Survey, forestry and line-building contractors need to put tools, sensors and stores of up to 15 kg on sites that vehicles can't reach. They need a heavy-lift drone that travels in a small van, is set up by two people beside the road and flies several short trips a day on exchanged batteries. The load hangs from one point under the middle. Dealers demonstrate, sell and repair the craft, so worn or broken parts must come off with ordinary tools.

The loads are dear and people work nearby. The loss of one motor or one battery must end in a controlled landing, not a fall. Landings are on grass or gravel. Work goes on through showers, summer and frost. Flight permits become much harder to get once a craft measures 3 m across.

The maker is a specialist in unmanned aircraft. It has a general machine and sheet-metal shop, polymer printing and an electronics bench, and buys castings, mouldings, composites, springs, rubber, coatings and circuit boards from outside.

| Need | Target or limit |
|---|---|
| Yearly volume | 100 |
| Payload | 15 kg, with jerks to 3 g |
| Hover with full payload | 13 min |
| Mass with batteries, no payload | 40 kg at most |
| Span over turning propellers | under 3 m |
| Packed for the van | within 1,150 x 1,150 x 600 mm |
| Setting up and packing | one hand tool at most |
| One motor stopped, full payload | controlled landing |
| One battery lost, full payload | controlled landing |
| Touchdown at full mass | 0.5 m/s, level |
| Weather | -20 to 40 °C, showers |

## Design

**What 15 kg asks of the craft**

I budget 35 kg with batteries, so take-off is at 50 kg, or 490 N. Four lifting points carry 123 N each in hover. A 3 g jerk puts 15 x 9.81 x 3 = 440 N on the load point. The failure cases decide the layout more than the lift does: every corner must keep lifting with one motor dead.

**Eight rotors inside 3 m**

Four single rotors lose a whole corner with one motor. A flat ring of eight survives that. Within 3 m it takes propellers of about 0.8 m on arms of 1.1 m, and would hover on some 15% less ideal power. But with arms folded sideways from the hinge radius I use, its pods would lie about 0.87 m from the centre. The corner of a 1,150 mm square is only 0.81 m away.

I therefore put two counter-rotating propellers on each of four arms. With 965 mm propellers on a 1,500 mm motor diagonal the span is 2,465 mm. Neighbouring discs clear each other by 1,061 - 965 = 96 mm, and the tips pass 32 mm outside the body's corners.

**Power and flight time**

Ideal power for a pair sharing one 0.73 m² disc is 123^1.5 / √(2 x 1.225 x 0.73) = 1.0 kW. At an estimated 50% overall efficiency, four pairs need about 8.2 kW. Two 14-cell packs of 22 Ah hold 2 x 51.8 x 22 = 2,280 Wh. Using 80% of that gives 0.8 x 2,280 / 8,200 = 0.22 h, or 13 minutes. One 44 Ah pack would weigh the same, but its failure would end the flight.

**Motors that can carry a dead partner**

Each propeller is driven directly by an outrunner of 5 N·m lasting and 9 N·m peak. In hover they average 1,025 W each. At an estimated 2,200 rpm (230 rad/s) that is at most 4.5 N·m, even before losses.

At peak torque I estimate 215 N from an upper rotor and 145 N from the lower one in its wash. If one stops, its partner needs 9 x 123 / 215 = 5.1 N·m: slightly above the lasting rating and well below peak, which should allow a landing. The other pairs trim the yaw.

The stator and magnet ring are bought. We turn the 6061 base and bell, cutting both bearing seats in one chucking. Each motor has two 6001 bearings, good for about 2.4 kN static; the one nearer the pod takes the upper motor's 215 N pull. Ribs under the bell draw air through the windings and throw it out of twelve slots in the rim, which also drain the lower motors. Each motor has its own 80 A speed controller on the pod's side.

**Propellers that fold**

Rigid propellers would have to come off for the van. Bought carbon blades turn on 8 mm pins, 28 mm from the shaft. At the 4,200 rpm limit a 92 g blade, with its centre of mass about 208 mm out, pulls 0.092 x 0.208 x 440² = 3.7 kN. A 7075 seat and cover hold both ends of each pin. Rubber pads and PTFE washers give about 0.5 N·m of friction, enough to keep parked blades in place: a blade's weight, on its side, makes 0.16 N·m.

**Arms that fold sideways**

With only its blades folded, the craft fills a 1,200 mm square, so the arms must fold too. Folding them down needs the arm axis 483 mm above ground, against 405 mm here, and so taller, heavier legs. Upright pins avoid that. Folded sideways, the craft fits a 1,028 mm square measured along the folded arms.

The pair's 360 N acts 398 mm from the joint: 143 N·m. The joint face reaches 19 mm above the axis, so pin and lock together hold 143 / 0.019 = 7.5 kN. The lock screw has a 1:8 taper that wedges the faces shut with an estimated 8 kN. That is under a tenth to spare, so its tightening torque has to be worked out and the joint proved at 143 N·m before release. An R-clip is its second lock. Disc springs press the hinge on a friction washer, so a loose arm stays where it is put.

The arms are 30 x 2 mm 7075 tube. At the outermost body clamp the moment is 360 x 0.526 = 189 N·m, and 189,000 / 1,155 mm³ = 164 MPa, against a yield of about 500. Carbon tube would save roughly 0.5 kg in 50. I give that up for tube that can be drilled, riveted and pinched without inserts.

**Body, packs and load point**

Two 2 mm 6061 plates, 38 mm apart, sandwich three split clamps on each arm. The clamp screws enter from below, so the top plate lifts off with the arms still held. A folded 5052 bay carries the packs, which slide in on nylon rails under two buckle straps.

The load eye hangs from a 3 mm 7075 plate in four rubber grommets. With 220 N at 85 mm the moment is 18.7 N·m, and across the centre hole 18,700 / 106 mm³ = 176 MPa.

**Legs that give a little**

Struts and skids are 20 x 1.5 mm 7075 tube. Only the rubber sleeves at the skids' ends touch the ground, so the ends can spring. At 0.5 m/s the craft carries 6.25 J. Stopping in an estimated 3 mm gives a peak of 2 x (6.25 / 0.003 + 490) = 5.1 kN, or 1.3 kN per foot. The skid then sees up to 1,290 x 113.5 / 375 = 390 MPa between its tees, if the struts don't help it. The strut sees about 190 MPa below its brace from its lean alone.

**How 100 a year are made**

This volume doesn't repay dies for the metal parts. Plates are laser cut, the bay and mount brackets also folded; clamps, hinges, pods, hubs, leg sockets and braces are milled. Hinge pins and locks are turned from 42CrMo4 and nickel plated. Guards, tees and the bus carrier are sintered PA12, which needs no supports. The skid sleeves, 400 a year, are moulded in EPDM in a simple two-part mould.

**Current, leads and rain**

Each pack has its own anti-spark plug, power module and 175 A fuse, and feeds two copper rings. Two power pairs and three thin leads run inside each arm. Folding draws 44 mm from the harness; about ten turns of loose spiral hold some 70 mm. A foam gasket seals the hood, the floor has four drains, and the power board comes varnished, with its sockets masked.

**Assembly and service**

Motors and controllers are plugged together on the bench and slide on to the pods from the side. Inner arms go into the lower clamps, then the upper clamps close them. Outer arms are pinned on, the leads are screwed down, and lid, bay and legs follow. Propellers and packs come last. A dealer can change a motor, a blade or a skid without opening the body, with hexagon keys, a screwdriver and spanners. A bent arm tube is changed with the parts bonded to it.

**Check against the brief**

The larger pack fuses and the controllers' own fuses asked for below aren't in the model that follows, and hold up its release.

- Payload 15 kg at 3 g: met by calculation, 176 MPa in the load plate, and about twice that at the hole's edge, against a yield of about 500; the eye is rated at 140 kg.
- Hover 13 min: to be tested. The estimate has almost no margin, and frost will shorten it. If the flight falls short, the packs must grow. In frost the packs come warm from a heated box for the van, which is to be sold with the craft but isn't in the model yet; a flight at -20 °C must show whether this is enough.
- Mass: not shown yet. The budget is 35 kg, against 40 at most; packs, bought motor parts, blades and controllers make 20.7 kg, and the rest has to be added up.
- Span: met, 2,465 mm against 3,000.
- Packed size: met, 1,028 x 1,028 x 510 mm within 1,150 x 1,150 x 600.
- One tool: met, a 5 mm key for the arm locks. Packs are exchanged by hand.
- One motor stopped: missed if a short circuit is the cause, since it could blow both pack fuses; the controllers need fuses of their own. Otherwise to be tested; 5.1 N·m needed, 9 available briefly.
- One battery lost: missed. Hover takes 158 A at 51.8 V, within the 175 A fuse and 180 A plug, but 174 A at 47 V, and the fuse could open before the craft is down. Each pack needs a 250 A fuse, since 174 A should be at most 75% of its rating (174 / 0.75 = 232 A). Its holes are 51 mm apart instead of 30, so larger terminals and a new place for the power modules have to be worked out. The flight controller holds a lone pack to 250 A, and the pilot must land at once; a flight on one pack must then prove the landing.
- Touchdown at 0.5 m/s: to be tested, on grass and gravel. The skid's 390 MPa, against a yield of about 500, rests on the estimated 3 mm.
- Weather: to be tested. The body should shed showers, but it isn't sealed; if spray reaches the bare bus rings, they need covers. A hover at 40 °C must show how hot the motors run.
- 100 a year: the processes chosen suit it, but the shop's hours for some 6,000 milled pieces a year have to be worked out.

Some trade-offs and open points remain. All eight motors at peak would draw 8 x 76 = 608 A, but the packs are held to 400 A, so total thrust stops near (400 x 51.8 / 8,200)^(2/3) = 1.9 times weight. The arms' leads have no fuses of their own. A chafed lead could burn, or blow both pack fuses in flight, so each controller needs its own fuse at the plus ring, sized to pass 76 x 51.8 / 47 = 84 A and open first; how eight fit into the 49 mm between the ring's studs and the arms' tubes has to be worked out. A hard or one-footed landing can bend a skid, and could tear braces of nylon. Lest the craft then tip on to turning propellers, the braces are milled from 6061, at some 0.19 kg more for the four; skid and strut still have to be sized for a one-footed landing, and a drop must then prove the leg.

design.py (build123d, millimetres) builds the pieces and their assembly, and ends with product, the parts list, where each made piece names the folder of its shop programs. Its other words: bodies: what moves as one, the first standing still; joins: how the copies of a body hold; joints: a tree, each at 0 in the pose drawn; stops: copies that meet at the end of a range; cables: drawn only; order: each copy with the way it comes from, and how far; show: about six seconds of the product at work; carries: the load of its use; yearly: how many are made in a year; spec: the ratings, loads, sizes and flows of such a product; drives: what moves each axis; tools: tool points with their payload; balances: it walks, flies, swims or balances; tolerances: datums, sizes and fits that matter, by piece. Part 1 of 3:

FILE: design.py
"""Heavy-lift coaxial quadcopter: four folding arms, eight outrunners, folding 38 in propellers."""

import functools
import itertools
import math

from build123d import *


# Metric threads
PITCH = {2.5: 0.45, 3: 0.5, 4: 0.7, 5: 0.8, 6: 1, 8: 1.25, 10: 1.5}
CORE = {2.5: 2.05, 3: 2.5, 4: 3.3, 5: 4.2, 6: 5, 8: 6.8, 10: 8.5}
CLEAR = {2.5: 2.9, 3: 3.4, 4: 4.5, 5: 5.5, 6: 6.6, 8: 9}
RUN_OUT = 2  # pitches of core hole under a blind thread
PRESS_NUT = {3: (4.2, 6.3, 1.5), 4: (5.4, 7.9, 2)}  # shank, body, height
TAPPING_PILOT = 2.3  # for 2.9 screws in nylon
COUNTERSINK_D = 9  # ISO 10642 M4
LEAD_IN = 0.3

# Layout
ROTOR_R, FOLD_R, ARM_Z = 750, 352, 405
ARM_ANGLES = (45, 135, 225, 315)  # far right, far left, near left, near right
TUBE_D, TUBE_WALL = 30, 2
TUBE_PLAY = 0.15  # in every socket: drawn tube runs up to 0.1 over

# Body
BODY_SIDE, BODY_CORNER = 360, 45
PLATE_T = 2
BODY_GAP = 38
DECK_TOP, BELLY = BODY_GAP / 2 + PLATE_T, -BODY_GAP / 2 - PLATE_T  # outer faces of the plates
WALL_Y, WALL_L = 173, 265
DRAIN_D, DRAIN_AT = 4, (160, 100)
TAB_X, TAB_L, TAB_PLAY = 38, 24, 0.2
STANDOFF_D, STANDOFF_THREAD, STANDOFF_AT = 8, 9, (73, 165)
CLAMP_RADII = (120, 200, 218)
CLAMP_W, CLAMP_T, CLAMP_SPLIT, CLAMP_SCREW, CLAMP_SCREW_Y = 56, 12, 1, 5, 21
TUBE_START, LOCATING_HOLE = 108, 3.1  # the screw enters the tube where it isn't bent
TUBE_GROMMET_BORE, TUBE_GROMMET_L, TUBE_GROMMET_LIP = 16, 8, 2

# Central mount
MOUNT_H, MOUNT_FLAT, MOUNT_DIAGONAL = 52, 72, 76
BRACKET_W, BRACKET_T, BRACKET_BEND, BRACKET_FOOT, BRACKET_LIP = 52, 2, 2, 95, 59
FOOT_SCREW_R, LIP_SCREW_R, BRACKET_SCREW_Y = 86, 64, 19
HOOD_FLAT, HOOD_DIAGONAL, HOOD_WALL = 66, 54.5, 2.5
GASKET_W, GASKET_T, HOOD_GAP = 6, 4, 2.7  # closed-cell foam, squeezed under the hood's foot, keeps the rain out
HOOD_SCREW_R, HOOD_BOSS_D, HOOD_BOSS_H = 60, 8, 14
RECEIVER_D, RECEIVER_H, RECEIVER_SCREW_X, RECEIVER_LEAD_HOLE = 48, 10, 15, 10
AERIAL_D, AERIAL_H, AERIAL_Y, AERIAL_STUD = 9, 40, 164, 9

# Folding joint; x runs along the tube from the joint face
HINGE_H, HINGE_BLOCK, HINGE_L, SLEEVE_D = 38, 24, 60, 36
HINGE_SEAT, HINGE_BORE = 15, TUBE_D + TUBE_PLAY
PIN_Y, PIN_D, PIN_PLAY, KNUCKLE_R, KNUCKLE_PLAY = 31, 8, 0.04, 9, 0.2
KNUCKLE_TIP = KNUCKLE_R * math.sqrt(2)
TONGUE_H, FORK_SLOT = 14, (-8, 8.3)
BUSH_D, BUSH_L, BUSH_FLANGE, BUSH_WALL, LOWER_BUSH_L = 10, 5.5, 15, 1, 8  # composite bushes: flanged 8 x 10 x 5.5, plain 8 x 10 x 8
PINCH_X, PINCH_REACH, PINCH_R, PINCH_H, PINCH_FILLET = 51, 5, 5.5, 16, 5.2
SLIT_W, SLIT_SAW_D, HINGE_SAW_AT = 1.5, 50, (50, 35)
TUBE_SCREW_X = 20.5  # a screw from below clocks each tube in its half
LINER_BORE, LINER_FLANGE, LINER_LIP = 20, 1.5, 2.5  # the harness slides over its round lip as the arm folds
# Disc springs pull the hinge pin's shoulder, and the tongue under it, on to a friction washer with 4 kN:
# about 10 N m, or 25 N at the pod, holds the arm where it is left
PIN_HEAD_D, PIN_PROUD, PIN_GUIDE, PIN_TAIL, PIN_WASHER = 12, 2, 3, 13.5, (12, 6.4, 1.6)
FRICTION_WASHER = (17.5, 8.5, 1)
DISC_D, DISC_BORE, DISC_T, DISC_CONE, DISCS = 16, 8.2, 0.9, 0.1, 4  # DIN 2093 A 16, nested; the free cone is 0.35 high
# The lock runs in both lugs of the fork. Its 1 : 8 taper meets the tongue's bush, which stands LOCK_DRAW further out,
# and wedges the joint faces together; LOCK_LIFT is left to take up wear. A clip through its tail keeps it in
LOCK_D, LOCK_TAPER, LOCK_DRAW, LOCK_LIFT, LOCK_SINK = 10, (10, -6), 0.15, 1.5, 5
LOCK_HEAD_D, LOCK_HEAD_H, LOCK_TAIL = 18, 7, 7
LOCK_BUSH_D, LOCK_BUSH_FLANGE = 13, (16, 0.9)
CLIP_WIRE, CLIP_L, CLIP_HOLE, CLIP_Z = 1.6, 36, 2, -HINGE_H / 2 - 2.5  # R-clip, DIN 11024
HEX_KEY, HEX_DEPTH, TAIL_THREAD, TAIL_RELIEF = 5, 5, 6, (4.6, 2)  # of both pin and lock
FOLD_RANGE = 91

# Pod; x runs outward from the rotor axis
POD_IN, POD_OUT, POD_W, POD_H, POD_WAIST = -80, 54, 46, 48, 38
POD_PADS = ((-55, -41), (28, POD_OUT))
POD_SEAT, POD_BORE, POD_WAY, POD_FILLET = -16, TUBE_D + TUBE_PLAY, 25, 7.5
WINDOW_X, WINDOW_H = (-10, 45), 28
RIVET_X, RIVET_HOLE = (-71, -26), 4.1
LEAD_X, LEAD_HOLE, LEAD_SLEEVE = 37, 11, (11.2, 10, 10)  # way of the phase leads
LEAD_SLOT = 12  # open to the side: motor and controller are plugged together on the bench and slide on as one
PHASE_PLUG_Z, PHASE_NOSE, PHASE_GRIP, PHASE_KEY = 4, (13, 12), (15, 6), 5.5
ADAPTER_T, ADAPTER_W, ADAPTER_L, ADAPTER_WAIST_D, ADAPTER_SCREW = 4, 46, 108, 68, (48, 17)
ADAPTER_LUG_D = 13  # between the lugs of its screws the adapter is open under the motor's airways
ESC_X, ESC_H, ESC_FLANGE_T, ESC_CASE_X, ESC_CASE_T = (-67, 53), 38, 3, (-56, 44.5), 23
ESC_FIN_T, ESC_FIN_END, ESC_FINS, ESC_FIN_PITCH = 39, 26, 7, 5.3
ESC_SCREW_X, ESC_SCREW_Z = (-62, 48), 7
GUARD_H, GUARD_WALL, GUARD_BULGE, GUARD_BAR, GUARD_FOOT_T, GUARD_FOOT = 46, 3.5, 7, 4, 5, (9, 28)
SIDE_GUARD_Y, SIDE_GUARD_END, SIDE_GUARD_CORNER, SIDE_GUARD_SCREW = 76, 4, 22, (-72, 10)
NOSE_APEX, NOSE_ANGLE, NOSE_CORNER, NOSE_SCREW_Y, NOSE_ACCESS = 94, 48, 26, 16, 6.5
NOSE_BAR, EAR_Y, EAR_W, GUARD_POST_D = (76, 24), 69, 12, 8  # the adapters' ears hold the side guards' ends
LAMP_D, LAMP_H, LAMP_STEM = 20, 12, 10

# Motor
MOTOR_D, MOTOR_H = 92, 46
FOOT_D, FOOT_T, SHOULDER_D, TOWER_D, TOWER_TOP = 88, 3, 62, 36, 34
STATOR_D, STATOR_YOKE, STATOR_BORE, STATOR_Z, STATOR_H, SLOTS, MAGNETS = 84, 66, 60, 10, 22, 36, 42
AIR_GAP, RING_BORE, RING_Z, GLUE_GAP, COIL_H = 0.4, 88, (6, 40), 0.05, 3.5
MOTOR_SCREW_R, VENT_D, VENTS, AIRWAY_D, AIRWAY_R, AIRWAY_STEP = 26, 9, 16, 7, 24, 22
BEARING_BORE, BEARING_D, BEARING_W, BEARING_LAND = 12, 28, 8, 17.1  # 6001
BEARING_Z, BEARING_WEB_D, BEARING_EDGE = (4.5, TOWER_TOP - BEARING_W), 24, 0.3
BEARING_SPACER = (16, 12.1, BEARING_Z[1] - BEARING_Z[0] - BEARING_W)  # between the inner rings, as long as the web
BELL_UNDER, BELL_NOSE_D, BELL_EDGE = 37, 16, 2
FAN_R, FAN_DEPTH, FAN_RIB, FAN_RIBS, FAN_FILLET = (21, 41), 6, 3, 6, 3.5
OUTLET_W, OUTLETS = 10, 12  # the fan blows out through the bell's rim, and a lower motor drains there
SHAFT_HEAD_D, SHAFT_HEAD_H, SHAFT_END, SHAFT_PRESS, SPIGOT_D, SPIGOT_H = 16, 3, 1, 0.03, 10, 4
SHIM_D, SHIM_T, CIRCLIP_GROOVE, CIRCLIP_SLOT, CIRCLIP_T = 18, 0.5, 11.5, 1.1, 1  # DIN 988, picked to take up the end play; DIN 471
COVER_D, COVER_T, COVER_SCREW_R, COVER_THREAD, MOTOR_THREAD = 40, 1, 17, (2.5, 5), (4, 9.5)

# Propeller; z rises from the bell
PROP_D, PIVOT_X = 965, 28
SEAT_T, HUB_COVER_T, HUB_DISC_D, HUB_EAR_R, HUB_FILLET = 7, 5, 42, 13, 5.5
ROOT_T, ROOT_R, ROOT_PLAY = 10, 12, 0.7
WASHER_D, WASHER_BORE, WASHER_T, PAD_T, PAD_SQUEEZE = 22, 8.4, 1, 1.5, 0.25  # PTFE on pads of 50 Shore A: about 0.5 N m
ROOT_ROOM = ROOT_T + 2 * (WASHER_T + PAD_T - PAD_SQUEEZE)
BLOCK_X, BLOCK_Y, BLOCK_CORNER, HUB_SCREW = PIVOT_X - ROOT_R - ROOT_PLAY, 15, 2, (9, 10)
BLADE_PIN_D, BLADE_PIN_HEAD, BLADE_PIN_SINK, BLADE_PIN_THREAD, BLADE_BORE = 8, (11, 2.5), 2, 9, 8.25
BLADE_PIN_RECESS, BLADE_PIN_Z, BLADE_PIN_PILOT = 12, 3, 8.2
BLADE_Z = POD_H / 2 + ADAPTER_T + MOTOR_H + SEAT_T + ROOT_ROOM / 2
BLADE_NECK, BLADE_RANGE = 20, 93
BLADE_ROWS = [  # from the pivot: station, leading edge, trailing edge, pitch angle, thickness
    (46, 14, -19, 12, 7), (74, 16, -30, 21, 4.8), (120, 17, -31, 20, 4.6), (180, 17, -29, 15, 4.4),
    (250, 18, -27, 11.5, 4), (320, 17, -24, 9.3, 3.4), (380, 16, -21, 8, 2.8), (425, 13, -17, 7.2, 2.3),
    (PROP_D / 2 - PIVOT_X, 9, -12, 6.7, 1.7)]
BLADE_CAMBER, BLADE_EDGE, ROOT_BULGE = 0.035, 0.9, 0.6
# Each arm's upper, then lower rotor: its sense from above, and where its two blades point as parked
ROTORS = [(-1, 134, -52), (1, 141, -57), (1, 48, -129), (-1, 42, -128),
          (-1, 136, -37), (1, 136, -33), (1, 30, -147), (-1, 38, -152)]

# Landing gear
LEG_X, LEG_Y, LEG_ANGLE, LEG_D, LEG_WALL = 112, 112, 16.5, 20, 1.5
SKID_L, FOOT_SLEEVE_D, FOOT_SLEEVE_L, FOOT_SLEEVE_END = 520, 30, 75, 3
LEG_AXIS = (ARM_Z + BELLY - FOOT_SLEEVE_D / 2) / math.cos(math.radians(LEG_ANGLE))
SOCKET_W, SOCKET_L, SOCKET_FLANGE, SOCKET_D, SOCKET_H, SOCKET_THREAD, SOCKET_CORNER = 28, 52, 17, 26, 48, 7.5, 3
SOCKET_SEAT, SOCKET_BORE, SOCKET_SCREW, SOCKET_PINCH_Z, SOCKET_SAW_AT = 14, LEG_D + TUBE_PLAY, (8, 19), 40, (30, 45)
TEE_D, TEE_L, TEE_H, TEE_SEAT, TEE_BOLT_Z, TEE_GRIP, TEE_WEB = 27, 44, 42, 13, 28, 28, 8
TEE_UNDER = 6  # the tee is open below, so that only the sleeves touch down and the skid's ends can spring
PRINT_PLAY = 0.3
BRACE_D, BRACE_L, BRACE_PLAY, BRACE_SCREW_X = 26, 44, 0.3, 88  # the play takes up the folded bay's angles
BRACE_SCREW_STEP, BRACE_PAD_T, BRACE_BOSS_R, BRACE_THREAD = 26, 11, 7, 7.5

# Bay and packs
BAY_W, BAY_H, BAY_T, BAY_BEND, BAY_CORNER = 216, 143, 2, 2, 4
BAY_FLANGE_X, BAY_TOP_Y, BAY_FOOT_Y, BAY_FLOOR_X, BAY_FLOOR_Y = 130, 76, 110, 100, 165
BAY_SCREW_X, BAY_SCREW_Y = 121, (-66, -46, 46, 66)
STRAP_X, STRAP_W, STRAP_T, SLOT_L, SLOT_W, SLOT_Y = 48, 25, 1.5, 36, 11, (97, 119, 141)
LOUVRE_L, LOUVRE_W, LOUVRE_Y, LOUVRE_DEPTHS = 58, 14, 36, (32, 58, 84, 110)
BRACE_Y = LEG_Y + BAY_H * math.tan(math.radians(LEG_ANGLE))
PACK = (192, 118, 127)  # the cells stand on edge and swell toward the bay's open ends
STRAP_Y = SLOT_Y[1]  # the straps pass through the middle slots, at the packs' faces
RAIL_X, RAIL_L, RAIL_T, RAIL_RAMP, RAIL_LIP, RAIL_FLARE, RAIL_PLAY, RAIL_HOLE = 78, 322, 4, 6, 6, 20, 0.5, 9
GUIDE_L, GUIDE_W, GUIDE_T, GUIDE_SLOPE, GUIDE_WAY, GUIDE_RECESS = 152, 20, 5.5, 4, 2.2, (6.5, 2.6)
SLOT_GUARD_W, SLOT_GUARD_WALL, BUCKLE = 10, 2, (32, 10, 42)
PACK_Z = BAY_T + RAIL_T

# Payload mount: its plate rests in four grommets on posts beside the bay's walls
PAYLOAD_PLATE, PAYLOAD_HOLES, HANGER_AT = (194, 80, 3), (35, 25), (85, 28)
GROMMET_HOLE, GROMMET_BORE, GROMMET_D, GROMMET_LIP, GROMMET_SQUEEZE = 12, 8, 16, 2, 0.25
HANGER_H, HANGER_THREAD, HANGER_WASHER_T = 15, 8, 1.2
HANGER_L = HANGER_H + PAYLOAD_PLATE[2] + 2 * (GROMMET_LIP - GROMMET_SQUEEZE)

# Electrics in the body
RING_W, RING_T, PLUS_R, PLUS_TOP, MINUS_R, MINUS_TOP = 14, 5, 61, -4, 37, 2
STUD_Y, PACK_STUD, PACK_STUD_X, RING_FIX_ANGLE = 5, 5, 8, 22.5
ARM_STUDS = {1: (15, 16), -1: (STUD_Y, 0)}  # each ring's offset and toe-in: the minus leads pass between the plus lugs
FUSE_PITCH, FUSE_TAB, FUSE_CASE, FUSE_ARM_W = 30, (41, 12, 1), (14, 12, 8), 24  # MIDI bolt-down fuse
TERMINAL_W, TERMINAL_SCREW, TERMINAL_WALL = 14, 13, 2  # the fuse's outer end is clamped on copper, as its inner end is
CARRIER_D, CARRIER_T, SADDLE_D, POST_D, POST_AT = 140, 2, 8, 9, (68, 32)
DECK_Z, DECK_SIZE, DECK_NOTCH = 14, (148, 76), (50, 44)
CONTROLLER, CONTROLLER_CUBE, CONTROLLER_PAD_T = (94.5, 44.3, 17.3), (38.4, 38.4, 14), 2
BOARD_X, BOARD_SIZE, BOARD_T, BOARD_SCREW, SPACER_H = 124, (76, 104), 1.6, (33, 47), 10
INLET_AT, INLET_PITCH, SOCKET_PITCH = (-12, 0), 3.96, 2.5  # JST VH and JST XH
SIGNALS_AT, RADIO_SUPPLY_AT = (-29, 14), (-29, -22)
ARM_SOCKETS = [(26, 34), (8, 34), (8, -34), (26, -34)]
RADIO_X, RADIO = -126, (56, 78, 20)
PLUG_Y, PLUG_BODY, PLUG_SCREW_X, PLUG_Z = 150, (40, 19), 26, (-24, -4, 26)
MODULE_Y, MODULE = 127.5, (40, 18, 26)
BUTTON_AT, BUTTON_HOLE = (-46, 150), 12.2

# Cables
PACK_WIRE, POWER_WIRE, PHASE_WIRE, RIBBON_WIRE, THIN_WIRE, COAX = 8.5, 5.5, 4.5, 4, 2.5, 2
CABLE_BEND = 3.4  # diameters
POWER_LANE, SIGNAL_LANE, SIGNAL_SPREAD, PHASE_LANE = 3.1, 6.5, 9.5, 2.6  # places in an arm's harness
SLACK_R, SLACK_PITCH = 4.5, 50  # the harness is set in a spiral, which pays out as the arm folds and draws back as it opens
LOOM_R, LOOM_PITCH, LOOM_Z, LOOM_STEP = 91, 2.8, (13, 10), 22.5  # the signal leads' ring round the bus

MID, LOW, HIGH = Align.CENTER, Align.MIN, Align.MAX
UPRIGHT, HANGING = (MID, MID, LOW), (MID, MID, HIGH)


# ---------------------------------------------------------------- patterns and common features

def turned(points, angles):
    """Points of a plan, repeated at each angle about the origin."""
    return [(x * math.cos(a) - y * math.sin(a), x * math.sin(a) + y * math.cos(a))
            for a in map(math.radians, angles) for x, y in points]


def corners(x, y):
    return [(x, y), (-x, y), (-x, -y), (x, -y)]


def on_ring(radius, offset):
    return math.sqrt(radius ** 2 - offset ** 2), offset


QUARTERS = (0, 90, 180, 270)
CLAMP_SCREWS = turned([(r, s * CLAMP_SCREW_Y) for r in CLAMP_RADII for s in (1, -1)], ARM_ANGLES)
LOCATING_SCREWS = turned([(CLAMP_RADII[0], 0)], ARM_ANGLES)
STANDOFFS = corners(*STANDOFF_AT) + corners(*STANDOFF_AT[::-1])
FOOT_SCREWS = turned([(FOOT_SCREW_R, s * BRACKET_SCREW_Y) for s in (1, -1)], ARM_ANGLES)
LIP_SCREWS = turned([(LIP_SCREW_R, s * BRACKET_SCREW_Y) for s in (1, -1)], ARM_ANGLES)
HOOD_SCREWS = turned([(HOOD_SCREW_R, 0)], QUARTERS)
RECEIVER_SCREWS = [(RECEIVER_SCREW_X, 0), (-RECEIVER_SCREW_X, 0)]
AERIALS = [(0, AERIAL_Y), (0, -AERIAL_Y)]
SOCKET_SCREWS = [(x + dx, y + dy) for x, y in corners(LEG_X, LEG_Y) for dx, dy in corners(*SOCKET_SCREW)]
BAY_SCREWS = [(s * BAY_SCREW_X, y) for s in (1, -1) for y in BAY_SCREW_Y]
BRACE_SCREWS = [(x, y - k * math.copysign(BRACE_SCREW_STEP, y)) for x, y in corners(BRACE_SCREW_X, BRACE_Y) for k in (0, 1)]
BOARD_SCREWS = [(BOARD_X + x, y) for x, y in corners(*BOARD_SCREW)]
PLUG_SCREWS = turned([(s * PLUG_SCREW_X, PLUG_Y) for s in (1, -1)], (0, 180))
MOTOR_SCREWS = turned([(MOTOR_SCREW_R, 0)], ARM_ANGLES)
COVER_SCREWS = turned([(COVER_SCREW_R, 0)], (0, 120, 240))
VENT_HOLES = turned([(LEAD_X, 0)], [360 * k / VENTS for k in range(1, VENTS)])
AIRWAYS = turned([(AIRWAY_R, 0)], [a + k * AIRWAY_STEP for a in QUARTERS for k in (-1, 0, 1)])
EARS = [(0, EAR_Y), (0, -EAR_Y)]
PIVOTS = [(PIVOT_X, 0), (-PIVOT_X, 0)]
PINS = [(0, -PIN_Y), (0, PIN_Y)]  # hinge pin, lock screw
TONGUE_SEATS = [(PINS[0], BUSH_D), ((LOCK_DRAW, PIN_Y), LOCK_BUSH_D)]
PINCH_Y = SLEEVE_D / 2 + PINCH_REACH
SOCKET_PINCH_Y = SOCKET_D / 2 + PINCH_REACH

# Tapped holes of the pod: place, outward normal, thread, depth
ADAPTER_HOLES = [((x, y, s * POD_H / 2), (0, 0, s), 4, 9) for s in (1, -1) for x, y in corners(*ADAPTER_SCREW)]
ESC_HOLES = [((x, s * POD_W / 2, z), (0, s, 0), 3, 6) for s in (1, -1) for x in ESC_SCREW_X for z in (ESC_SCREW_Z, -ESC_SCREW_Z)]
GUARD_HOLES = [((SIDE_GUARD_SCREW[0], s * POD_W / 2, k * SIDE_GUARD_SCREW[1]), (0, s, 0), 3, 6) for s in (1, -1) for k in (1, -1)]
NOSE_HOLES = [((POD_OUT, s * NOSE_SCREW_Y, 0), (1, 0, 0), 3, 6) for s in (1, -1)]
POD_HOLES = ADAPTER_HOLES + ESC_HOLES + GUARD_HOLES + NOSE_HOLES


def facing(at, normal):
    return Plane(at, z_dir=normal).location


def level(points, z, down=False):
    return [Location((x, y, z), (180 * down, 0, 0)) for x, y in points]


def holes(points, diameter):
    """Round holes in the open sketch."""
    with Locations(*points):
        Circle(diameter / 2, mode=Mode.SUBTRACT)


def bores(places, diameter, depth=None):
    with Locations(*places):
        Hole(diameter / 2, depth)


def blind_threads(places, size, depth):
    bores(places, size, depth)
    bores(places, CORE[size], depth + RUN_OUT * PITCH[size])


def lead_ins(places, diameter):
    with Locations(*places):
        Cone(diameter / 2 - LEAD_IN, diameter / 2 + LEAD_IN, 2 * LEAD_IN, align=HANGING, mode=Mode.SUBTRACT)


def outline(points):
    """A closed outline; a third number rounds that corner."""
    with BuildSketch() as flat:
        with BuildLine():
            Polyline(*[p[:2] for p in points], close=True)
        make_face()
        for x, y, radius in [p for p in points if len(p) == 3]:
            fillet(flat.vertices().sort_by_distance((x, y, 0))[0], radius)
    return flat.sketch


def revolved(points):
    """A turned piece from its half section (r, z)."""
    with BuildPart() as piece:
        revolve(Plane.XZ * outline(points), axis=Axis.Z)
    return piece.part


def annulus(outside, bore, height):
    with BuildPart() as ring:
        with BuildSketch():
            Circle(outside / 2)
            Circle(bore / 2, mode=Mode.SUBTRACT)
        extrude(amount=height)
    return ring.part


def octagon(flat, diagonal, radius):
    side = diagonal * math.sqrt(2) - flat
    return outline([(x, y, radius) for x, y in turned([(flat, -side), (flat, side)], QUARTERS)])


def collar(diameter):
    """Section of a sleeve with its pinch lug toward +x."""
    with BuildSketch() as section:
        Circle(diameter / 2)
        Rectangle(diameter / 2 + PINCH_REACH + PINCH_R, PINCH_H, align=(LOW, MID))
        fillet(section.vertices().filter_by(lambda v: abs(abs(v.Y) - PINCH_H / 2) < 0.01 and v.X < diameter / 2), PINCH_FILLET)
    return section.sketch


# ---------------------------------------------------------------- body

def body_plate():
    with BuildSketch() as plate:
        RectangleRounded(BODY_SIDE, BODY_SIDE, BODY_CORNER)
        holes(CLAMP_SCREWS, CLEAR[CLAMP_SCREW])
        holes(STANDOFFS, CLEAR[4])
        with Locations(*[Rot(0, 0, a) * Pos(x, WALL_Y) for a in QUARTERS for x in (TAB_X, -TAB_X)]):
            Rectangle(TAB_L + 2 * TAB_PLAY, PLATE_T + TAB_PLAY, mode=Mode.SUBTRACT)
    return plate.sketch


def make_top_plate():
    with BuildPart() as plate:
        with BuildSketch():
            add(body_plate())
            add(octagon(HOOD_FLAT - HOOD_WALL, HOOD_DIAGONAL - HOOD_WALL, 4), mode=Mode.SUBTRACT)
            holes(FOOT_SCREWS, PRESS_NUT[3][0])
            holes(AERIALS, CLEAR[6])
        extrude(amount=PLATE_T)
    return plate.part


def make_bottom_plate():
    with BuildPart() as plate:
        with BuildSketch():
            add(body_plate())
            holes(SOCKET_SCREWS, CLEAR[4])
            holes(LOCATING_SCREWS + BOARD_SCREWS + PLUG_SCREWS + corners(*POST_AT), CLEAR[3])
            holes(BAY_SCREWS, PRESS_NUT[4][0])
            holes([BUTTON_AT], BUTTON_HOLE)
            holes(corners(*DRAIN_AT), DRAIN_D)
            with Locations((0, PLUG_Y), (0, -PLUG_Y)):
                RectangleRounded(PLUG_BODY[0] + 0.6, PLUG_BODY[1] + 0.6, 3, mode=Mode.SUBTRACT)
        extrude(amount=PLATE_T)
    return plate.part


def make_side_wall():
    with BuildPart() as wall:
        with BuildSketch():
            Rectangle(WALL_L, BODY_GAP - TAB_PLAY)
            with Locations((TAB_X, 0), (-TAB_X, 0)):
                Rectangle(TAB_L, BODY_GAP + 2 * PLATE_T - 2 * TAB_PLAY)
        extrude(amount=PLATE_T)
    return wall.part


def make_standoff():
    with BuildPart() as post:
        Cylinder(STANDOFF_D / 2, BODY_GAP, align=UPRIGHT)
        chamfer(post.edges().filter_by(GeomType.CIRCLE), LEAD_IN)
        blind_threads([(0, 0, 0), (0, 0, BODY_GAP)], 4, STANDOFF_THREAD)
    return post.part


def clamp_half(screw_hole):
    """Half of a split clamp under a tube that runs along x."""
    with BuildPart() as half:
        with BuildSketch(Plane.YZ):
            with Locations((0, -CLAMP_SPLIT / 2)):
                Rectangle(CLAMP_W, (BODY_GAP - CLAMP_SPLIT) / 2, align=(MID, HIGH))
            Circle(TUBE_D / 2, mode=Mode.SUBTRACT)
        extrude(amount=CLAMP_T / 2, both=True)
        bores([(0, CLAMP_SCREW_Y), (0, -CLAMP_SCREW_Y)], screw_hole)
    return half.part


def make_upper_clamp():
    """Drawn down from below, so that the top plate comes off with the arms still clamped."""
    return clamp_half(CLAMP_SCREW)


def make_lower_clamp():
    with BuildPart() as half:
        add(clamp_half(CLEAR[CLAMP_SCREW]))
        Hole(3 / 2)  # locating screw
    return half.part


# ---------------------------------------------------------------- central mount

def folded(path, thickness, radius):
    """Section of a bent sheet, from the corners of its middle line."""
    with BuildSketch() as section:
        with BuildLine():
            FilletPolyline(*path, radius=radius + thickness / 2)
            offset(amount=thickness / 2, side=Side.BOTH, kind=Kind.ARC)
        make_face()
        for end, before in ((path[0], path[1]), (path[-1], path[-2])):
            with Locations(end):
                Rectangle(thickness, 2 * thickness, align=(LOW if end[0] > before[0] else HIGH, MID), mode=Mode.SUBTRACT)
    return section.sketch


def make_mount_bracket():
    web, half = MOUNT_DIAGONAL - BRACKET_T / 2, BRACKET_T / 2
    path = [(BRACKET_FOOT, half), (web, half), (web, MOUNT_H - half), (BRACKET_LIP, MOUNT_H - half)]
    with BuildPart() as bracket:
        extrude(Plane.XZ * folded(path, BRACKET_T, BRACKET_BEND), amount=BRACKET_W / 2, both=True)
        bores([(FOOT_SCREW_R, s * BRACKET_SCREW_Y) for s in (1, -1)], CLEAR[3])
        bores([(LIP_SCREW_R, s * BRACKET_SCREW_Y) for s in (1, -1)], PRESS_NUT[3][0])
    return bracket.part


def make_mount_plate():
    with BuildPart() as plate:
        with BuildSketch():
            add(octagon(MOUNT_FLAT, MOUNT_DIAGONAL, 8))
            holes(LIP_SCREWS + HOOD_SCREWS + RECEIVER_SCREWS, CLEAR[3])
            holes([(0, 0)], RECEIVER_LEAD_HOLE)
        extrude(amount=PLATE_T)
    return plate.part


def hood_band(width):
    """A band round the top plate's opening."""
    flat, diagonal = HOOD_FLAT - HOOD_WALL, HOOD_DIAGONAL - HOOD_WALL
    with BuildSketch() as band:
        add(octagon(flat + width, diagonal + width, 4 + width))
        add(octagon(flat, diagonal, 4), mode=Mode.SUBTRACT)
    return band.sketch


def make_hood_gasket():
    with BuildPart() as gasket:
        extrude(hood_band(GASKET_W), amount=GASKET_T)
    return gasket.part


def make_hood():
    """Hangs under the mount plate, presses its foot on the gasket, and shelters the flight controller and the bus."""
    with BuildPart() as hood:
        extrude(hood_band(HOOD_WALL), amount=HOOD_GAP - MOUNT_H)
        extrude(Plane.XY.offset(HOOD_GAP - MOUNT_H) * hood_band(GASKET_W), amount=HOOD_WALL)
        with Locations(*HOOD_SCREWS):
            Cylinder(HOOD_BOSS_D / 2 + 0.5, HOOD_BOSS_H, align=HANGING)
            Hole(TAPPING_PILOT / 2, HOOD_BOSS_H)
    return hood.part


# ---------------------------------------------------------------- arms and folding joint

INNER_TUBE_L = FOLD_R - HINGE_SEAT - TUBE_START
OUTER_TUBE_L = ROTOR_R + POD_SEAT - FOLD_R - HINGE_SEAT
INNER_TUBE_HOLES = [CLAMP_RADII[0] - TUBE_START, FOLD_R - TUBE_SCREW_X - TUBE_START]
OUTER_TUBE_HOLE = TUBE_SCREW_X - HINGE_SEAT
OUTER_TUBE_HOLES = [OUTER_TUBE_L - POD_SEAT + x for x in RIVET_X]
STRUT_L = LEG_AXIS - SOCKET_SEAT - TEE_SEAT


def tube(diameter, wall, start, end):
    with BuildPart() as length:
        with BuildSketch(Plane.YZ.offset(start)):
            Circle(diameter / 2)
            Circle(diameter / 2 - wall, mode=Mode.SUBTRACT)
        extrude(amount=end - start)
    return length.part


def make_inner_tube():
    with BuildPart() as arm:
        add(tube(TUBE_D, TUBE_WALL, 0, INNER_TUBE_L))
        bores([(x, 0, -TUBE_D / 2) for x in INNER_TUBE_HOLES], LOCATING_HOLE, TUBE_D / 4)
    return arm.part


def make_outer_tube():
    with BuildPart() as arm:
        add(tube(TUBE_D, TUBE_WALL, 0, OUTER_TUBE_L))
        bores([(x, 0) for x in OUTER_TUBE_HOLES], RIVET_HOLE)
        bores([(OUTER_TUBE_HOLE, 0, -TUBE_D / 2)], LOCATING_HOLE, TUBE_D / 4)
    return arm.part


def hinge_plan():
    """The diamond with its pointed lugs, and the sleeve with its pinch lug."""
    tip, side, lug = PIN_Y + KNUCKLE_TIP, SLEEVE_D / 2 + 1, PINCH_Y + PINCH_R
    with BuildSketch() as plan:
        add(outline([(0, -tip), (tip - side, -side, PINCH_FILLET), (HINGE_L, -side), (HINGE_L, lug, PINCH_R), (PINCH_X - 4, lug, PINCH_R),
                     (PINCH_X - 4 - lug + side, side, PINCH_FILLET), (tip - side, side, PINCH_FILLET), (0, tip)]))
        with Locations(*PINS):
            Circle(KNUCKLE_R)
        for _, y in PINS:
            with Locations(Location((0, y), 45 if y > 0 else -135)):
                Rectangle(KNUCKLE_R, KNUCKLE_R, align=(LOW, LOW))
        fillet(plan.vertices().filter_by(lambda v: abs(v.X) < 0.01 and abs(v.Y) < PIN_Y), PINCH_FILLET)
    return plan.sketch


def hinge_half(notches, underside):
    """notches: the heights between which the other half's lugs turn."""
    with BuildPart() as half:
        with Locations((HINGE_BLOCK, 0)):
            Box(HINGE_L, 4 * PIN_Y, HINGE_H, align=(HIGH, MID, MID))
        extrude(Plane.YZ.offset(HINGE_BLOCK) * collar(SLEEVE_D), amount=HINGE_L - HINGE_BLOCK)
        extrude(hinge_plan(), amount=HINGE_H, both=True, mode=Mode.INTERSECT)
        for low, high in notches:
            with Locations(*[Location((x, y, low), (0, 0, 45)) for x, y in PINS]):
                Box(2 * (KNUCKLE_R + KNUCKLE_PLAY), 2 * (KNUCKLE_R + KNUCKLE_PLAY), high - low, align=UPRIGHT, mode=Mode.SUBTRACT)
        mouth = [facing((HINGE_L, 0, 0), (1, 0, 0))]
        bores(mouth, HINGE_BORE, HINGE_L - HINGE_SEAT + LINER_FLANGE)
        bores(mouth, TUBE_D - 2 * TUBE_WALL)
        lead_ins(mouth, HINGE_BORE)
        with Locations(HINGE_SAW_AT):
            Cylinder(SLIT_SAW_D / 2, SLIT_W, mode=Mode.SUBTRACT)
        bores([(PINCH_X, PINCH_Y)], 4)
        bores([(TUBE_SCREW_X, 0, underside)], 3, HINGE_H / 4)
    return half.part


LOCK_SEAT = FORK_SLOT[0] - LOCK_SINK  # the lock's lower journal reaches into the lower lug and takes the shear
LOCK_NECK = LOCK_SEAT + LOCK_LIFT
LOCK_END, LOCK_TOP = -HINGE_H / 2 - LOCK_TAIL, HINGE_H / 2 + LOCK_LIFT + LOCK_HEAD_H
PIN_END, PIN_NECK, PIN_TOP = -HINGE_H / 2 - PIN_TAIL, -HINGE_H / 2 - PIN_GUIDE, HINGE_H / 2 + PIN_PROUD
DISC_STACK = DISCS * DISC_T + DISC_CONE
UPPER_LUG_HOLES = list(zip(PINS, (PIN_HEAD_D, LOCK_D)))


def make_hinge_fork():
    """The inner half; it is fitted upside down, so its top is at -z."""
    with BuildPart() as fork:
        add(hinge_half([(-FORK_SLOT[1], -FORK_SLOT[0])], HINGE_H / 2))
        bores([(PINCH_X, PINCH_Y, -PINCH_H / 2)], CLEAR[4], PINCH_H / 2)
        bores(PINS[:1], PIN_D)
        bores(PINS[1:], TAIL_THREAD)
        bores(PINS[1:], PIN_D, -LOCK_SEAT)
        for pin, diameter in UPPER_LUG_HOLES:
            bores(level([pin], -HINGE_H / 2), diameter, HINGE_H / 2)
            lead_ins(level([pin], -HINGE_H / 2, down=True), diameter)
    return fork.part


def make_hinge_tongue():
    with BuildPart() as tongue:
        add(hinge_half([(TONGUE_H / 2, HINGE_H), (-HINGE_H, -TONGUE_H / 2)], -HINGE_H / 2))
        bores([(PINCH_X, PINCH_Y, PINCH_H / 2)], CLEAR[4], PINCH_H / 2)
        for seat, diameter in TONGUE_SEATS:
            bores([seat], diameter)
            lead_ins(level([seat], TONGUE_H / 2) + level([seat], -TONGUE_H / 2, down=True), diameter)
    return tongue.part


def make_cable_liner():
    """z runs from the joint face; the tube's end shuts its flange in."""
    bore, outside, flange = LINER_BORE / 2, (TUBE_D - PRINT_PLAY) / 2 - TUBE_WALL, (TUBE_D - PRINT_PLAY) / 2
    return revolved([(outside, PRINT_PLAY), (outside, HINGE_SEAT - LINER_FLANGE), (flange, HINGE_SEAT - LINER_FLANGE), (flange, HINGE_SEAT),
                     (bore + 1.5, HINGE_SEAT, 1.5), (bore, HINGE_SEAT / 2, 12), (bore, PRINT_PLAY, LINER_LIP)])


def keyed(profile):
    """A turned pin with a hexagon socket in its top."""
    top = profile[-1][1]
    with BuildPart() as pin:
        add(revolved(profile))
        bores([(0, 0, top)], HEX_KEY, HEX_DEPTH + 1)
        with BuildSketch(Plane.XY.offset(top)):
            RegularPolygon(HEX_KEY / 2, 6, major_radius=False)
        extrude(amount=-HEX_DEPTH, mode=Mode.SUBTRACT)
    return pin.part


def threaded_tail(end, neck):
    """From the tip, over thread and relief, to the start of the journal."""
    tail, relief, journal = TAIL_THREAD / 2, TAIL_RELIEF[0] / 2, (PIN_D - PIN_PLAY) / 2
    return [(0, end), (tail - 0.7, end), (tail, end + 0.7), (tail, neck - TAIL_RELIEF[1]), (relief, neck - TAIL_RELIEF[1]), (relief, neck),
            (journal - 0.5, neck), (journal, neck + 0.5)]


def hinge_pin_profile():
    """z = 0 on the tube's axis. Its shoulder slides in the upper lug and bears on the bush's flange."""
    r, head, shoulder = (PIN_D - PIN_PLAY) / 2, (PIN_HEAD_D - PIN_PLAY) / 2, TONGUE_H / 2 + BUSH_WALL
    return [*threaded_tail(PIN_END, PIN_NECK), (r, shoulder), (head - LEAD_IN, shoulder), (head, shoulder + LEAD_IN),
            (head, PIN_TOP - 0.5), (head - 0.5, PIN_TOP), (0, PIN_TOP)]


def make_hinge_pin():
    return keyed(hinge_pin_profile())


def make_friction_washer():
    return annulus(*FRICTION_WASHER)


def lock_screw_profile():
    """z = 0 on the tube's axis."""
    low, high, head, under = (PIN_D - PIN_PLAY) / 2, (LOCK_D - PIN_PLAY) / 2, LOCK_HEAD_D / 2, LOCK_TOP - LOCK_HEAD_H
    return [*threaded_tail(LOCK_END, LOCK_NECK), (low, LOCK_TAPER[1]), (high, LOCK_TAPER[0]), (high, under),
            (head, under), (head, LOCK_TOP - 1), (head - 1, LOCK_TOP), (0, LOCK_TOP)]


def make_lock_screw():
    with BuildPart() as lock:
        add(keyed(lock_screw_profile()))
        bores([facing((0, 0, CLIP_Z), (0, 1, 0))], CLIP_HOLE)
    return lock.part


def lock_bush_profile():
    """The bore from the top down, then the outside. It is pressed in from below, and its flange rests on the lower lug under load."""
    top, foot, seat = TONGUE_H / 2, -TONGUE_H / 2 - LOCK_BUSH_FLANGE[1], (LOCK_BUSH_D + SHAFT_PRESS) / 2
    bore, slope = (PIN_D - PIN_PLAY) / 2 + LOCK_DRAW, (LOCK_D - PIN_D) / 2 / (LOCK_TAPER[0] - LOCK_TAPER[1])
    mouth = bore + slope * (top - 0.5 - LOCK_TAPER[1])
    return [(mouth + 0.5, top), (mouth, top - 0.5), (bore, LOCK_TAPER[1]), (bore, foot), (LOCK_BUSH_FLANGE[0] / 2, foot), (LOCK_BUSH_FLANGE[0] / 2, -top),
            (seat, -top), (seat, top - LEAD_IN), (seat - LEAD_IN, top)]


def make_lock_bush():
    return revolved(lock_bush_profile())


# ---------------------------------------------------------------- pod

def pod_side():
    """Side view: a waist, with two pads above and below for the motor adapters."""
    waist, pad = POD_WAIST / 2, POD_H / 2
    (a, b), (c, d), ramp = *POD_PADS, pad - waist
    top = [(POD_IN, waist), (a - ramp, waist, POD_FILLET), (a, pad), (b, pad), (b + ramp, waist, POD_FILLET),
           (c - ramp, waist, POD_FILLET), (c, pad), (d, pad)]
    with BuildSketch() as side:
        add(outline(top + [(p[0], -p[1], *p[2:]) for p in reversed(top)]))
        with Locations((WINDOW_X[0], 0)):
            RectangleRounded(WINDOW_X[1] - WINDOW_X[0], WINDOW_H, POD_FILLET, align=(LOW, MID), mode=Mode.SUBTRACT)
    return side.sketch


def make_pod_body():
    with BuildPart() as pod:
        extrude(Plane.XZ * pod_side(), amount=POD_W / 2, both=True)
        mouth = [facing((POD_IN, 0, 0), (-1, 0, 0))]
        bores(mouth, POD_BORE, POD_SEAT - POD_IN)
        bores(mouth, POD_WAY, -POD_IN)
        lead_ins(mouth, POD_BORE)
        bores([(x, 0) for x in RIVET_X], RIVET_HOLE)
        with Locations(*[Rot(a, 0, 0) * Pos(LEAD_X, -LEAD_SLOT / 2) for a in (0, 180)]):
            Box(LEAD_SLOT, POD_W, POD_H, align=(MID, LOW, LOW), mode=Mode.SUBTRACT)
        bores([facing((POD_OUT, 0, 0), (1, 0, 0))], LAMP_STEM, POD_OUT - LEAD_X)
        for at, normal, size, depth in POD_HOLES:
            blind_threads([facing(at, normal)], size, depth)
    return pod.part


def adapter_opening():
    with BuildSketch() as opening:
        Circle(AIRWAY_R + AIRWAY_D / 2)
        holes(MOTOR_SCREWS, ADAPTER_LUG_D)
        fillet(opening.vertices().filter_by(lambda v: abs(v.Y) > 1 and math.hypot(v.X, v.Y) > MOTOR_SCREW_R), 3)
        Circle(COVER_D / 2 + 0.5)
    return opening.sketch


def adapter_plan():
    with BuildSketch() as plan:
        RectangleRounded(ADAPTER_L, ADAPTER_W, 6)
        Circle(ADAPTER_WAIST_D / 2)
        SlotCenterToCenter(2 * EAR_Y, EAR_W, rotation=90)
        holes(EARS, CLEAR[3])
        add(adapter_opening(), mode=Mode.SUBTRACT)
        holes([(LEAD_X, 0)], LEAD_HOLE)
        holes(corners(*ADAPTER_SCREW) + MOTOR_SCREWS, CLEAR[4])
    return plan.sketch


def make_motor_adapter():
    with BuildPart() as adapter:
        extrude(adapter_plan(), amount=ADAPTER_T)
        with Locations(*level(MOTOR_SCREWS, 0, down=True)):
            CounterSinkHole(CLEAR[4] / 2, COUNTERSINK_D / 2, counter_sink_angle=90)
    return adapter.part


def cage(corner_points, radius, windows):
    """A barrel-sided band that runs clockwise round one rounded corner, with two rows of windows.
    windows: where each begins and ends, as shares of the band's length."""
    with BuildLine() as run:
        FilletPolyline(*corner_points, radius=radius)
    path, half, height = run.wires()[0], GUARD_H / 2, GUARD_H / 2 - GUARD_BAR - GUARD_BAR / 2
    outward = lambda share: Vector(0, 0, 1).cross(path % share)
    with BuildPart() as band:
        with BuildSketch(Plane(path @ 0, x_dir=outward(0), z_dir=path % 0)):
            with BuildLine():
                outer, inner = [ThreePointArc((x - GUARD_BULGE, -half), (x, 0), (x - GUARD_BULGE, half)) for x in (0, -GUARD_WALL)]
                Line(outer @ 0, inner @ 0)
                Line(outer @ 1, inner @ 1)
            make_face()
        sweep(path=path)
        for start, end in windows:
            a, b = path @ start, path @ end
            with BuildSketch(Plane((a + b) / 2, x_dir=b - a, z_dir=Vector(0, 0, 1).cross(b - a))):
                with Locations(*[(0, s * (GUARD_BAR + height) / 2) for s in (1, -1)]):
                    RectangleRounded((b - a).length, height, 4)
            extrude(amount=GUARD_BULGE + GUARD_WALL, both=True, mode=Mode.SUBTRACT)
    return band.part


def make_side_guard():
    """Wraps the inner end of a speed controller, from a foot on the pod to a post between the motor adapters."""
    side = POD_W / 2
    with BuildPart() as guard:
        add(cage([(POD_IN, side), (POD_IN, SIDE_GUARD_Y), (SIDE_GUARD_END, SIDE_GUARD_Y)], SIDE_GUARD_CORNER,
                 [(0.04, 0.2), (0.29, 0.47), (0.56, 0.73), (0.78, 0.96)]))
        with Locations((ESC_X[0] - 1, side, 0)):
            Box(GUARD_FOOT[0], GUARD_FOOT_T, GUARD_FOOT[1], align=(HIGH, LOW, MID))
        with Locations(EARS[0]):
            Cylinder(GUARD_POST_D / 2, POD_H - PRINT_PLAY)
            Hole(TAPPING_PILOT / 2)
        bores([facing(at, normal) for at, normal, *_ in GUARD_HOLES[:2]], CLEAR[3], 2 * GUARD_FOOT_T)
    return guard.part


def make_nose_guard():
    """A pointed cage round the lamp."""
    back = POD_OUT - GUARD_BULGE
    half = lambda x: (NOSE_APEX - x) * math.tan(math.radians(NOSE_ANGLE))
    with BuildPart() as guard:
        add(cage([(back, half(back)), (NOSE_APEX, 0), (back, -half(back))], NOSE_CORNER, [(0.16, 0.33), (0.42, 0.58), (0.67, 0.84)]))
        split(bisect_by=Plane.YZ.offset(POD_OUT))
        with BuildSketch(Plane.YZ.offset(POD_OUT)):
            RectangleRounded(*NOSE_BAR, 3)
            Circle(LAMP_D / 2 + GUARD_BAR)
            holes([(0, 0)], LAMP_D + 1)
            holes([(NOSE_SCREW_Y, 0), (-NOSE_SCREW_Y, 0)], CLEAR[3])
        extrude(amount=GUARD_FOOT_T)
        bores([facing((NOSE_APEX, s * NOSE_SCREW_Y, 0), (1, 0, 0)) for s in (1, -1)], NOSE_ACCESS, NOSE_APEX - POD_OUT - GUARD_FOOT_T)
    return guard.part


# ---------------------------------------------------------------- motor

BASE_OUTSIDE = [(TOWER_D / 2, TOWER_TOP), (TOWER_D / 2, STATOR_Z + STATOR_H), (STATOR_BORE / 2 - 0.5, STATOR_Z + STATOR_H),
                (STATOR_BORE / 2, STATOR_Z + STATOR_H - 0.5), (STATOR_BORE / 2, STATOR_Z), (SHOULDER_D / 2, STATOR_Z),
                (SHOULDER_D / 2, FOOT_T), (FOOT_D / 2, FOOT_T), (FOOT_D / 2, 0)]


def make_motor_base():
    seat, web, shoulder = BEARING_D / 2, BEARING_WEB_D / 2, BEARING_Z[0] + BEARING_W
    with BuildPart() as base:
        add(revolved([*BASE_OUTSIDE, (seat + LEAD_IN, 0), (seat, LEAD_IN), (seat, shoulder), (web, shoulder), (web, BEARING_Z[1]),
                      (seat, BEARING_Z[1]), (seat, TOWER_TOP - LEAD_IN), (seat + LEAD_IN, TOWER_TOP)]))
        bores(VENT_HOLES, VENT_D)
        bores([(LEAD_X, 0)], LEAD_HOLE)
        bores(AIRWAYS, AIRWAY_D)
        blind_threads(MOTOR_SCREWS, *MOTOR_THREAD)
        blind_threads(COVER_SCREWS, *COVER_THREAD)
    return base.part


def bearing_spacer_profile():
    outside, bore, length = BEARING_SPACER[0] / 2, BEARING_SPACER[1] / 2, BEARING_SPACER[2]
    return [(bore + 0.5, length), (bore, length - 0.5), (bore, 0.5), (bore + 0.5, 0), (outside, 0), (outside, length)]


def make_bearing_spacer():
    return revolved(bearing_spacer_profile())


def fan_pockets():
    with BuildSketch() as fan:
        Circle(FAN_R[1])
        Circle(FAN_R[0], mode=Mode.SUBTRACT)
        with PolarLocations(0, FAN_RIBS):
            Rectangle(MOTOR_D, FAN_RIB, align=(LOW, MID), mode=Mode.SUBTRACT)
        fillet(fan.vertices(), FAN_FILLET)
    return fan.sketch


BELL_OUTSIDE = [(BELL_NOSE_D / 2, TOWER_TOP), (BELL_NOSE_D / 2, BELL_UNDER), (RING_BORE / 2 - 0.5, BELL_UNDER), (RING_BORE / 2, BELL_UNDER + 0.5),
                (RING_BORE / 2, RING_Z[1]), (MOTOR_D / 2, RING_Z[1]), (MOTOR_D / 2, MOTOR_H - BELL_EDGE)]
BELL_RECESS = [(SHAFT_HEAD_D / 2 + 0.25, MOTOR_H), (SHAFT_HEAD_D / 2 + 0.25, MOTOR_H - SHAFT_HEAD_H),
               (BEARING_BORE / 2 + 0.5, MOTOR_H - SHAFT_HEAD_H), (BEARING_BORE / 2, MOTOR_H - SHAFT_HEAD_H - 0.5)]


def make_motor_bell():
    """With its ring and shaft it is balanced to G 6.3, by putty in the fan's pockets."""
    with BuildPart() as bell:
        add(revolved([(BEARING_BORE / 2, TOWER_TOP), *BELL_OUTSIDE, (MOTOR_D / 2 - BELL_EDGE, MOTOR_H), *BELL_RECESS]))
        extrude(Plane.XY.offset(BELL_UNDER) * fan_pockets(), amount=FAN_DEPTH, mode=Mode.SUBTRACT)
        with BuildSketch(Plane.XY.offset(BELL_UNDER)):
            with PolarLocations(FAN_R[1] - 2, OUTLETS, 180 / OUTLETS):
                Rectangle(MOTOR_D / 4, OUTLET_W, align=(LOW, MID))
        extrude(amount=FAN_DEPTH, mode=Mode.SUBTRACT)
        bores(corners(*HUB_SCREW), 4)
    return bell.part


CIRCLIP_Z = BEARING_Z[0] - SHIM_T - CIRCLIP_T


def motor_shaft_profile():
    r, press, head, spigot = BEARING_BORE / 2, (BEARING_BORE + SHAFT_PRESS) / 2, SHAFT_HEAD_D / 2, (SPIGOT_D - PIN_PLAY) / 2
    under, face, top, groove = MOTOR_H - SHAFT_HEAD_H, MOTOR_H - 0.2, MOTOR_H + SPIGOT_H, CIRCLIP_GROOVE / 2
    return [(0, SHAFT_END), (r - 0.5, SHAFT_END), (r, SHAFT_END + 0.5), (r, CIRCLIP_Z), (groove, CIRCLIP_Z),
            (groove, CIRCLIP_Z + CIRCLIP_SLOT), (r, CIRCLIP_Z + CIRCLIP_SLOT), (r, TOWER_TOP), (press, TOWER_TOP + 0.5),
            (press, under), (head, under), (head, face), (spigot, face), (spigot, top - 0.5), (spigot - 0.5, top), (0, top)]


def make_motor_shaft():
    return revolved(motor_shaft_profile())


def make_bearing_cover():
    with BuildPart() as cover:
        with BuildSketch():
            Circle(COVER_D / 2)
            holes(COVER_SCREWS, CLEAR[2.5])
        extrude(amount=COVER_T)
    return cover.part

def make_stator():
    """Bought wound: a laminated core with a coil on each tooth."""
    yoke, shoe = STATOR_YOKE / 2, STATOR_D / 2 - 1.5
    with BuildPart() as stator:
        with BuildSketch(Plane.XY.offset(STATOR_Z)):
            Circle(STATOR_D / 2)
            Circle((STATOR_BORE + GLUE_GAP) / 2, mode=Mode.SUBTRACT)
        extrude(amount=STATOR_H)
        lead_ins(level([(0, 0)], STATOR_Z, down=True), STATOR_BORE + GLUE_GAP)
        with BuildSketch(Plane.XY.offset(STATOR_Z - COIL_H)):
            with PolarLocations((yoke + shoe) / 2, SLOTS):
                Rectangle(shoe - yoke, 5)
        extrude(amount=STATOR_H + 2 * COIL_H)
    return stator.part


def make_magnet_ring():
    """Bought: a steel ring with its magnets bonded in."""
    inner = STATOR_D / 2 + AIR_GAP
    with BuildPart() as ring:
        with Locations((0, 0, RING_Z[0])):
            add(annulus(MOTOR_D, RING_BORE + GLUE_GAP, RING_Z[1] - RING_Z[0]))
        lead_ins(level([(0, 0)], RING_Z[1]), RING_BORE + GLUE_GAP)
        with BuildSketch(Plane.XY.offset(STATOR_Z)):
            with PolarLocations(inner + 1, MAGNETS):
                Rectangle(2, 5)
        extrude(amount=STATOR_H)
    return ring.part


# ---------------------------------------------------------------- propeller

def hub_plan():
    with BuildSketch() as plan:
        Circle(HUB_DISC_D / 2)
        SlotCenterToCenter(2 * PIVOT_X, 2 * HUB_EAR_R)
        fillet(plan.vertices().filter_by(lambda v: abs(v.X) < HUB_DISC_D / 2), HUB_FILLET)
    return plan.sketch


def make_hub_seat():
    with BuildPart() as seat:
        extrude(hub_plan(), amount=SEAT_T)
        with BuildSketch(Plane.XY.offset(SEAT_T)):
            RectangleRounded(2 * BLOCK_X, 2 * BLOCK_Y, BLOCK_CORNER)
        extrude(amount=ROOT_ROOM)
        bores([(0, 0)], SPIGOT_D)
        lead_ins(level([(0, 0)], 0, down=True), SPIGOT_D)
        bores(corners(*HUB_SCREW), CLEAR[4])
        bores(PIVOTS, BLADE_PIN_D)
        bores(PIVOTS, BLADE_PIN_RECESS, BLADE_PIN_Z)
        lead_ins(level(PIVOTS, BLADE_PIN_Z, down=True), BLADE_PIN_D)
    return seat.part


def make_hub_cover():
    with BuildPart() as cover:
        extrude(hub_plan(), amount=HUB_COVER_T)
        bores([(0, 0)], SPIGOT_D)
        bores(corners(*HUB_SCREW), CLEAR[4])
        bores(PIVOTS, CLEAR[5])
        bores(PIVOTS, BLADE_PIN_PILOT, BLADE_PIN_SINK)
    return cover.part


BLADE_PIN_L = SEAT_T - BLADE_PIN_Z + ROOT_ROOM + BLADE_PIN_SINK


def pivot_pin_profile():
    r, head, depth = (BLADE_PIN_D + SHAFT_PRESS) / 2, BLADE_PIN_HEAD[0] / 2, BLADE_PIN_HEAD[1]
    return [(0, BLADE_PIN_L), (r - 0.5, BLADE_PIN_L), (r, BLADE_PIN_L - 0.5), (r, 0), (head, 0), (head, -depth), (0, -depth)]


def make_pivot_pin():
    with BuildPart() as pin:
        add(revolved(pivot_pin_profile()))
        blind_threads([(0, 0, BLADE_PIN_L)], 5, BLADE_PIN_THREAD)
    return pin.part


def make_root_pad():
    return annulus(WASHER_D, BLADE_BORE, PAD_T)


CHORD_STEPS = (0, 0.03, 0.1, 0.25, 0.45, 0.7, 1)


def camber_line(row):
    """Points (y, z) from the leading to the trailing edge."""
    _, lead, trail, angle, _ = row
    chord, arch = lead - trail, BLADE_CAMBER * min(angle / 6, 1)
    return [(lead - u * chord, (lead - u * chord) * math.tan(math.radians(angle)) + chord * arch * 4 * u * (1 - u)) for u in CHORD_STEPS]


def blade_section(row):
    """An aerofoil with round edges; with no pitch it is the flat neck."""
    x, lead, trail, angle, thick = row
    edge = BLADE_EDGE if angle else thick
    bulge = 0.4 * edge if angle else ROOT_BULGE
    line = camber_line((x, lead - bulge, trail + bulge, angle, thick))
    halves = [edge / 2 + (thick - edge) / 2 * 2.6 * math.sqrt(u) * (1 - u) for u in CHORD_STEPS]
    upper, lower = ([Vector(x, y, z + s * h) for (y, z), h in zip(line, halves)] for s in (1, -1))
    steps = [math.sqrt(u) + u for u in CHORD_STEPS] if angle else list(CHORD_STEPS)
    return Wire([Edge.make_three_point_arc(lower[0], (x, lead, line[0][1]), upper[0]), Edge.make_spline(upper, parameters=steps),
                 Edge.make_three_point_arc(upper[-1], (x, trail, line[-1][1]), lower[-1]), Edge.make_spline(lower, parameters=steps)])


NECK_ROW = (BLADE_NECK, ROOT_R, -ROOT_R, 0, ROOT_T)


@functools.cache
def make_ccw_blade():
    """Bought: solid carbon laminate with a steel bush in its root. It lifts toward +z as it turns anticlockwise."""
    flat = ROOT_R - ROOT_BULGE
    with BuildPart() as blade:
        add(Solid.make_loft([blade_section(row) for row in (NECK_ROW, *BLADE_ROWS)]))
        extrude(Face(blade_section(NECK_ROW)), amount=BLADE_NECK, dir=(-1, 0, 0))
        with BuildSketch(Plane.YZ):
            with BuildLine():
                Polyline((flat, ROOT_T / 2), (0, ROOT_T / 2), (0, -ROOT_T / 2), (flat, -ROOT_T / 2))
                ThreePointArc((flat, -ROOT_T / 2), (ROOT_R, 0), (flat, ROOT_T / 2))
            make_face()
        revolve(axis=Axis.Z, revolution_arc=180)
        Hole(BLADE_BORE / 2, ROOT_T)
    return blade.part


def make_cw_blade():
    with BuildPart() as blade:
        add(mirror(make_ccw_blade(), Plane.XZ, mode=Mode.PRIVATE))
    return blade.part


# ---------------------------------------------------------------- landing gear and bay

SOCKET_FACE = Rot(180 + LEG_ANGLE, 0, 0)  # the socket's flange face, seen from its bore


def make_leg_socket():
    """z runs down the strut from where its axis meets the bottom plate; +y is outward."""
    with BuildPart() as socket:
        with Locations((0, 0, SOCKET_FLANGE)):
            Box(SOCKET_W, SOCKET_L, 2 * SOCKET_FLANGE, align=HANGING)
        fillet(socket.edges().filter_by(Axis.Z), SOCKET_CORNER)
        split(bisect_by=Plane(SOCKET_FACE), keep=Keep.BOTTOM)
        extrude(Location((0, 0, SOCKET_FLANGE), (0, 0, 90)) * collar(SOCKET_D), amount=SOCKET_H - SOCKET_FLANGE)
        bores([(0, 0, SOCKET_H)], SOCKET_BORE, SOCKET_H - SOCKET_SEAT)
        lead_ins([(0, 0, SOCKET_H)], SOCKET_BORE)
        with Locations(facing((0, *SOCKET_SAW_AT), (1, 0, 0))):
            Cylinder(SLIT_SAW_D / 2, SLIT_W, mode=Mode.SUBTRACT)
        bores([facing((0, SOCKET_PINCH_Y, SOCKET_PINCH_Z), (1, 0, 0))], 4)
        bores([facing((PINCH_H / 2, SOCKET_PINCH_Y, SOCKET_PINCH_Z), (1, 0, 0))], CLEAR[4], PINCH_H / 2)
        blind_threads([SOCKET_FACE * Pos(x, y) for x, y in corners(*SOCKET_SCREW)], 4, SOCKET_THREAD)
    return socket.part


STRUT_HOLE = STRUT_L + TEE_SEAT - TEE_BOLT_Z


def make_strut():
    with BuildPart() as strut:
        add(tube(LEG_D, LEG_WALL, 0, STRUT_L))
        bores([(STRUT_HOLE, 0)], CLEAR[4])
    return strut.part


def make_skid():
    with BuildPart() as skid:
        add(tube(LEG_D, LEG_WALL, -SKID_L / 2, SKID_L / 2))
        bores([(LEG_X, 0), (-LEG_X, 0)], CLEAR[4])
    return skid.part
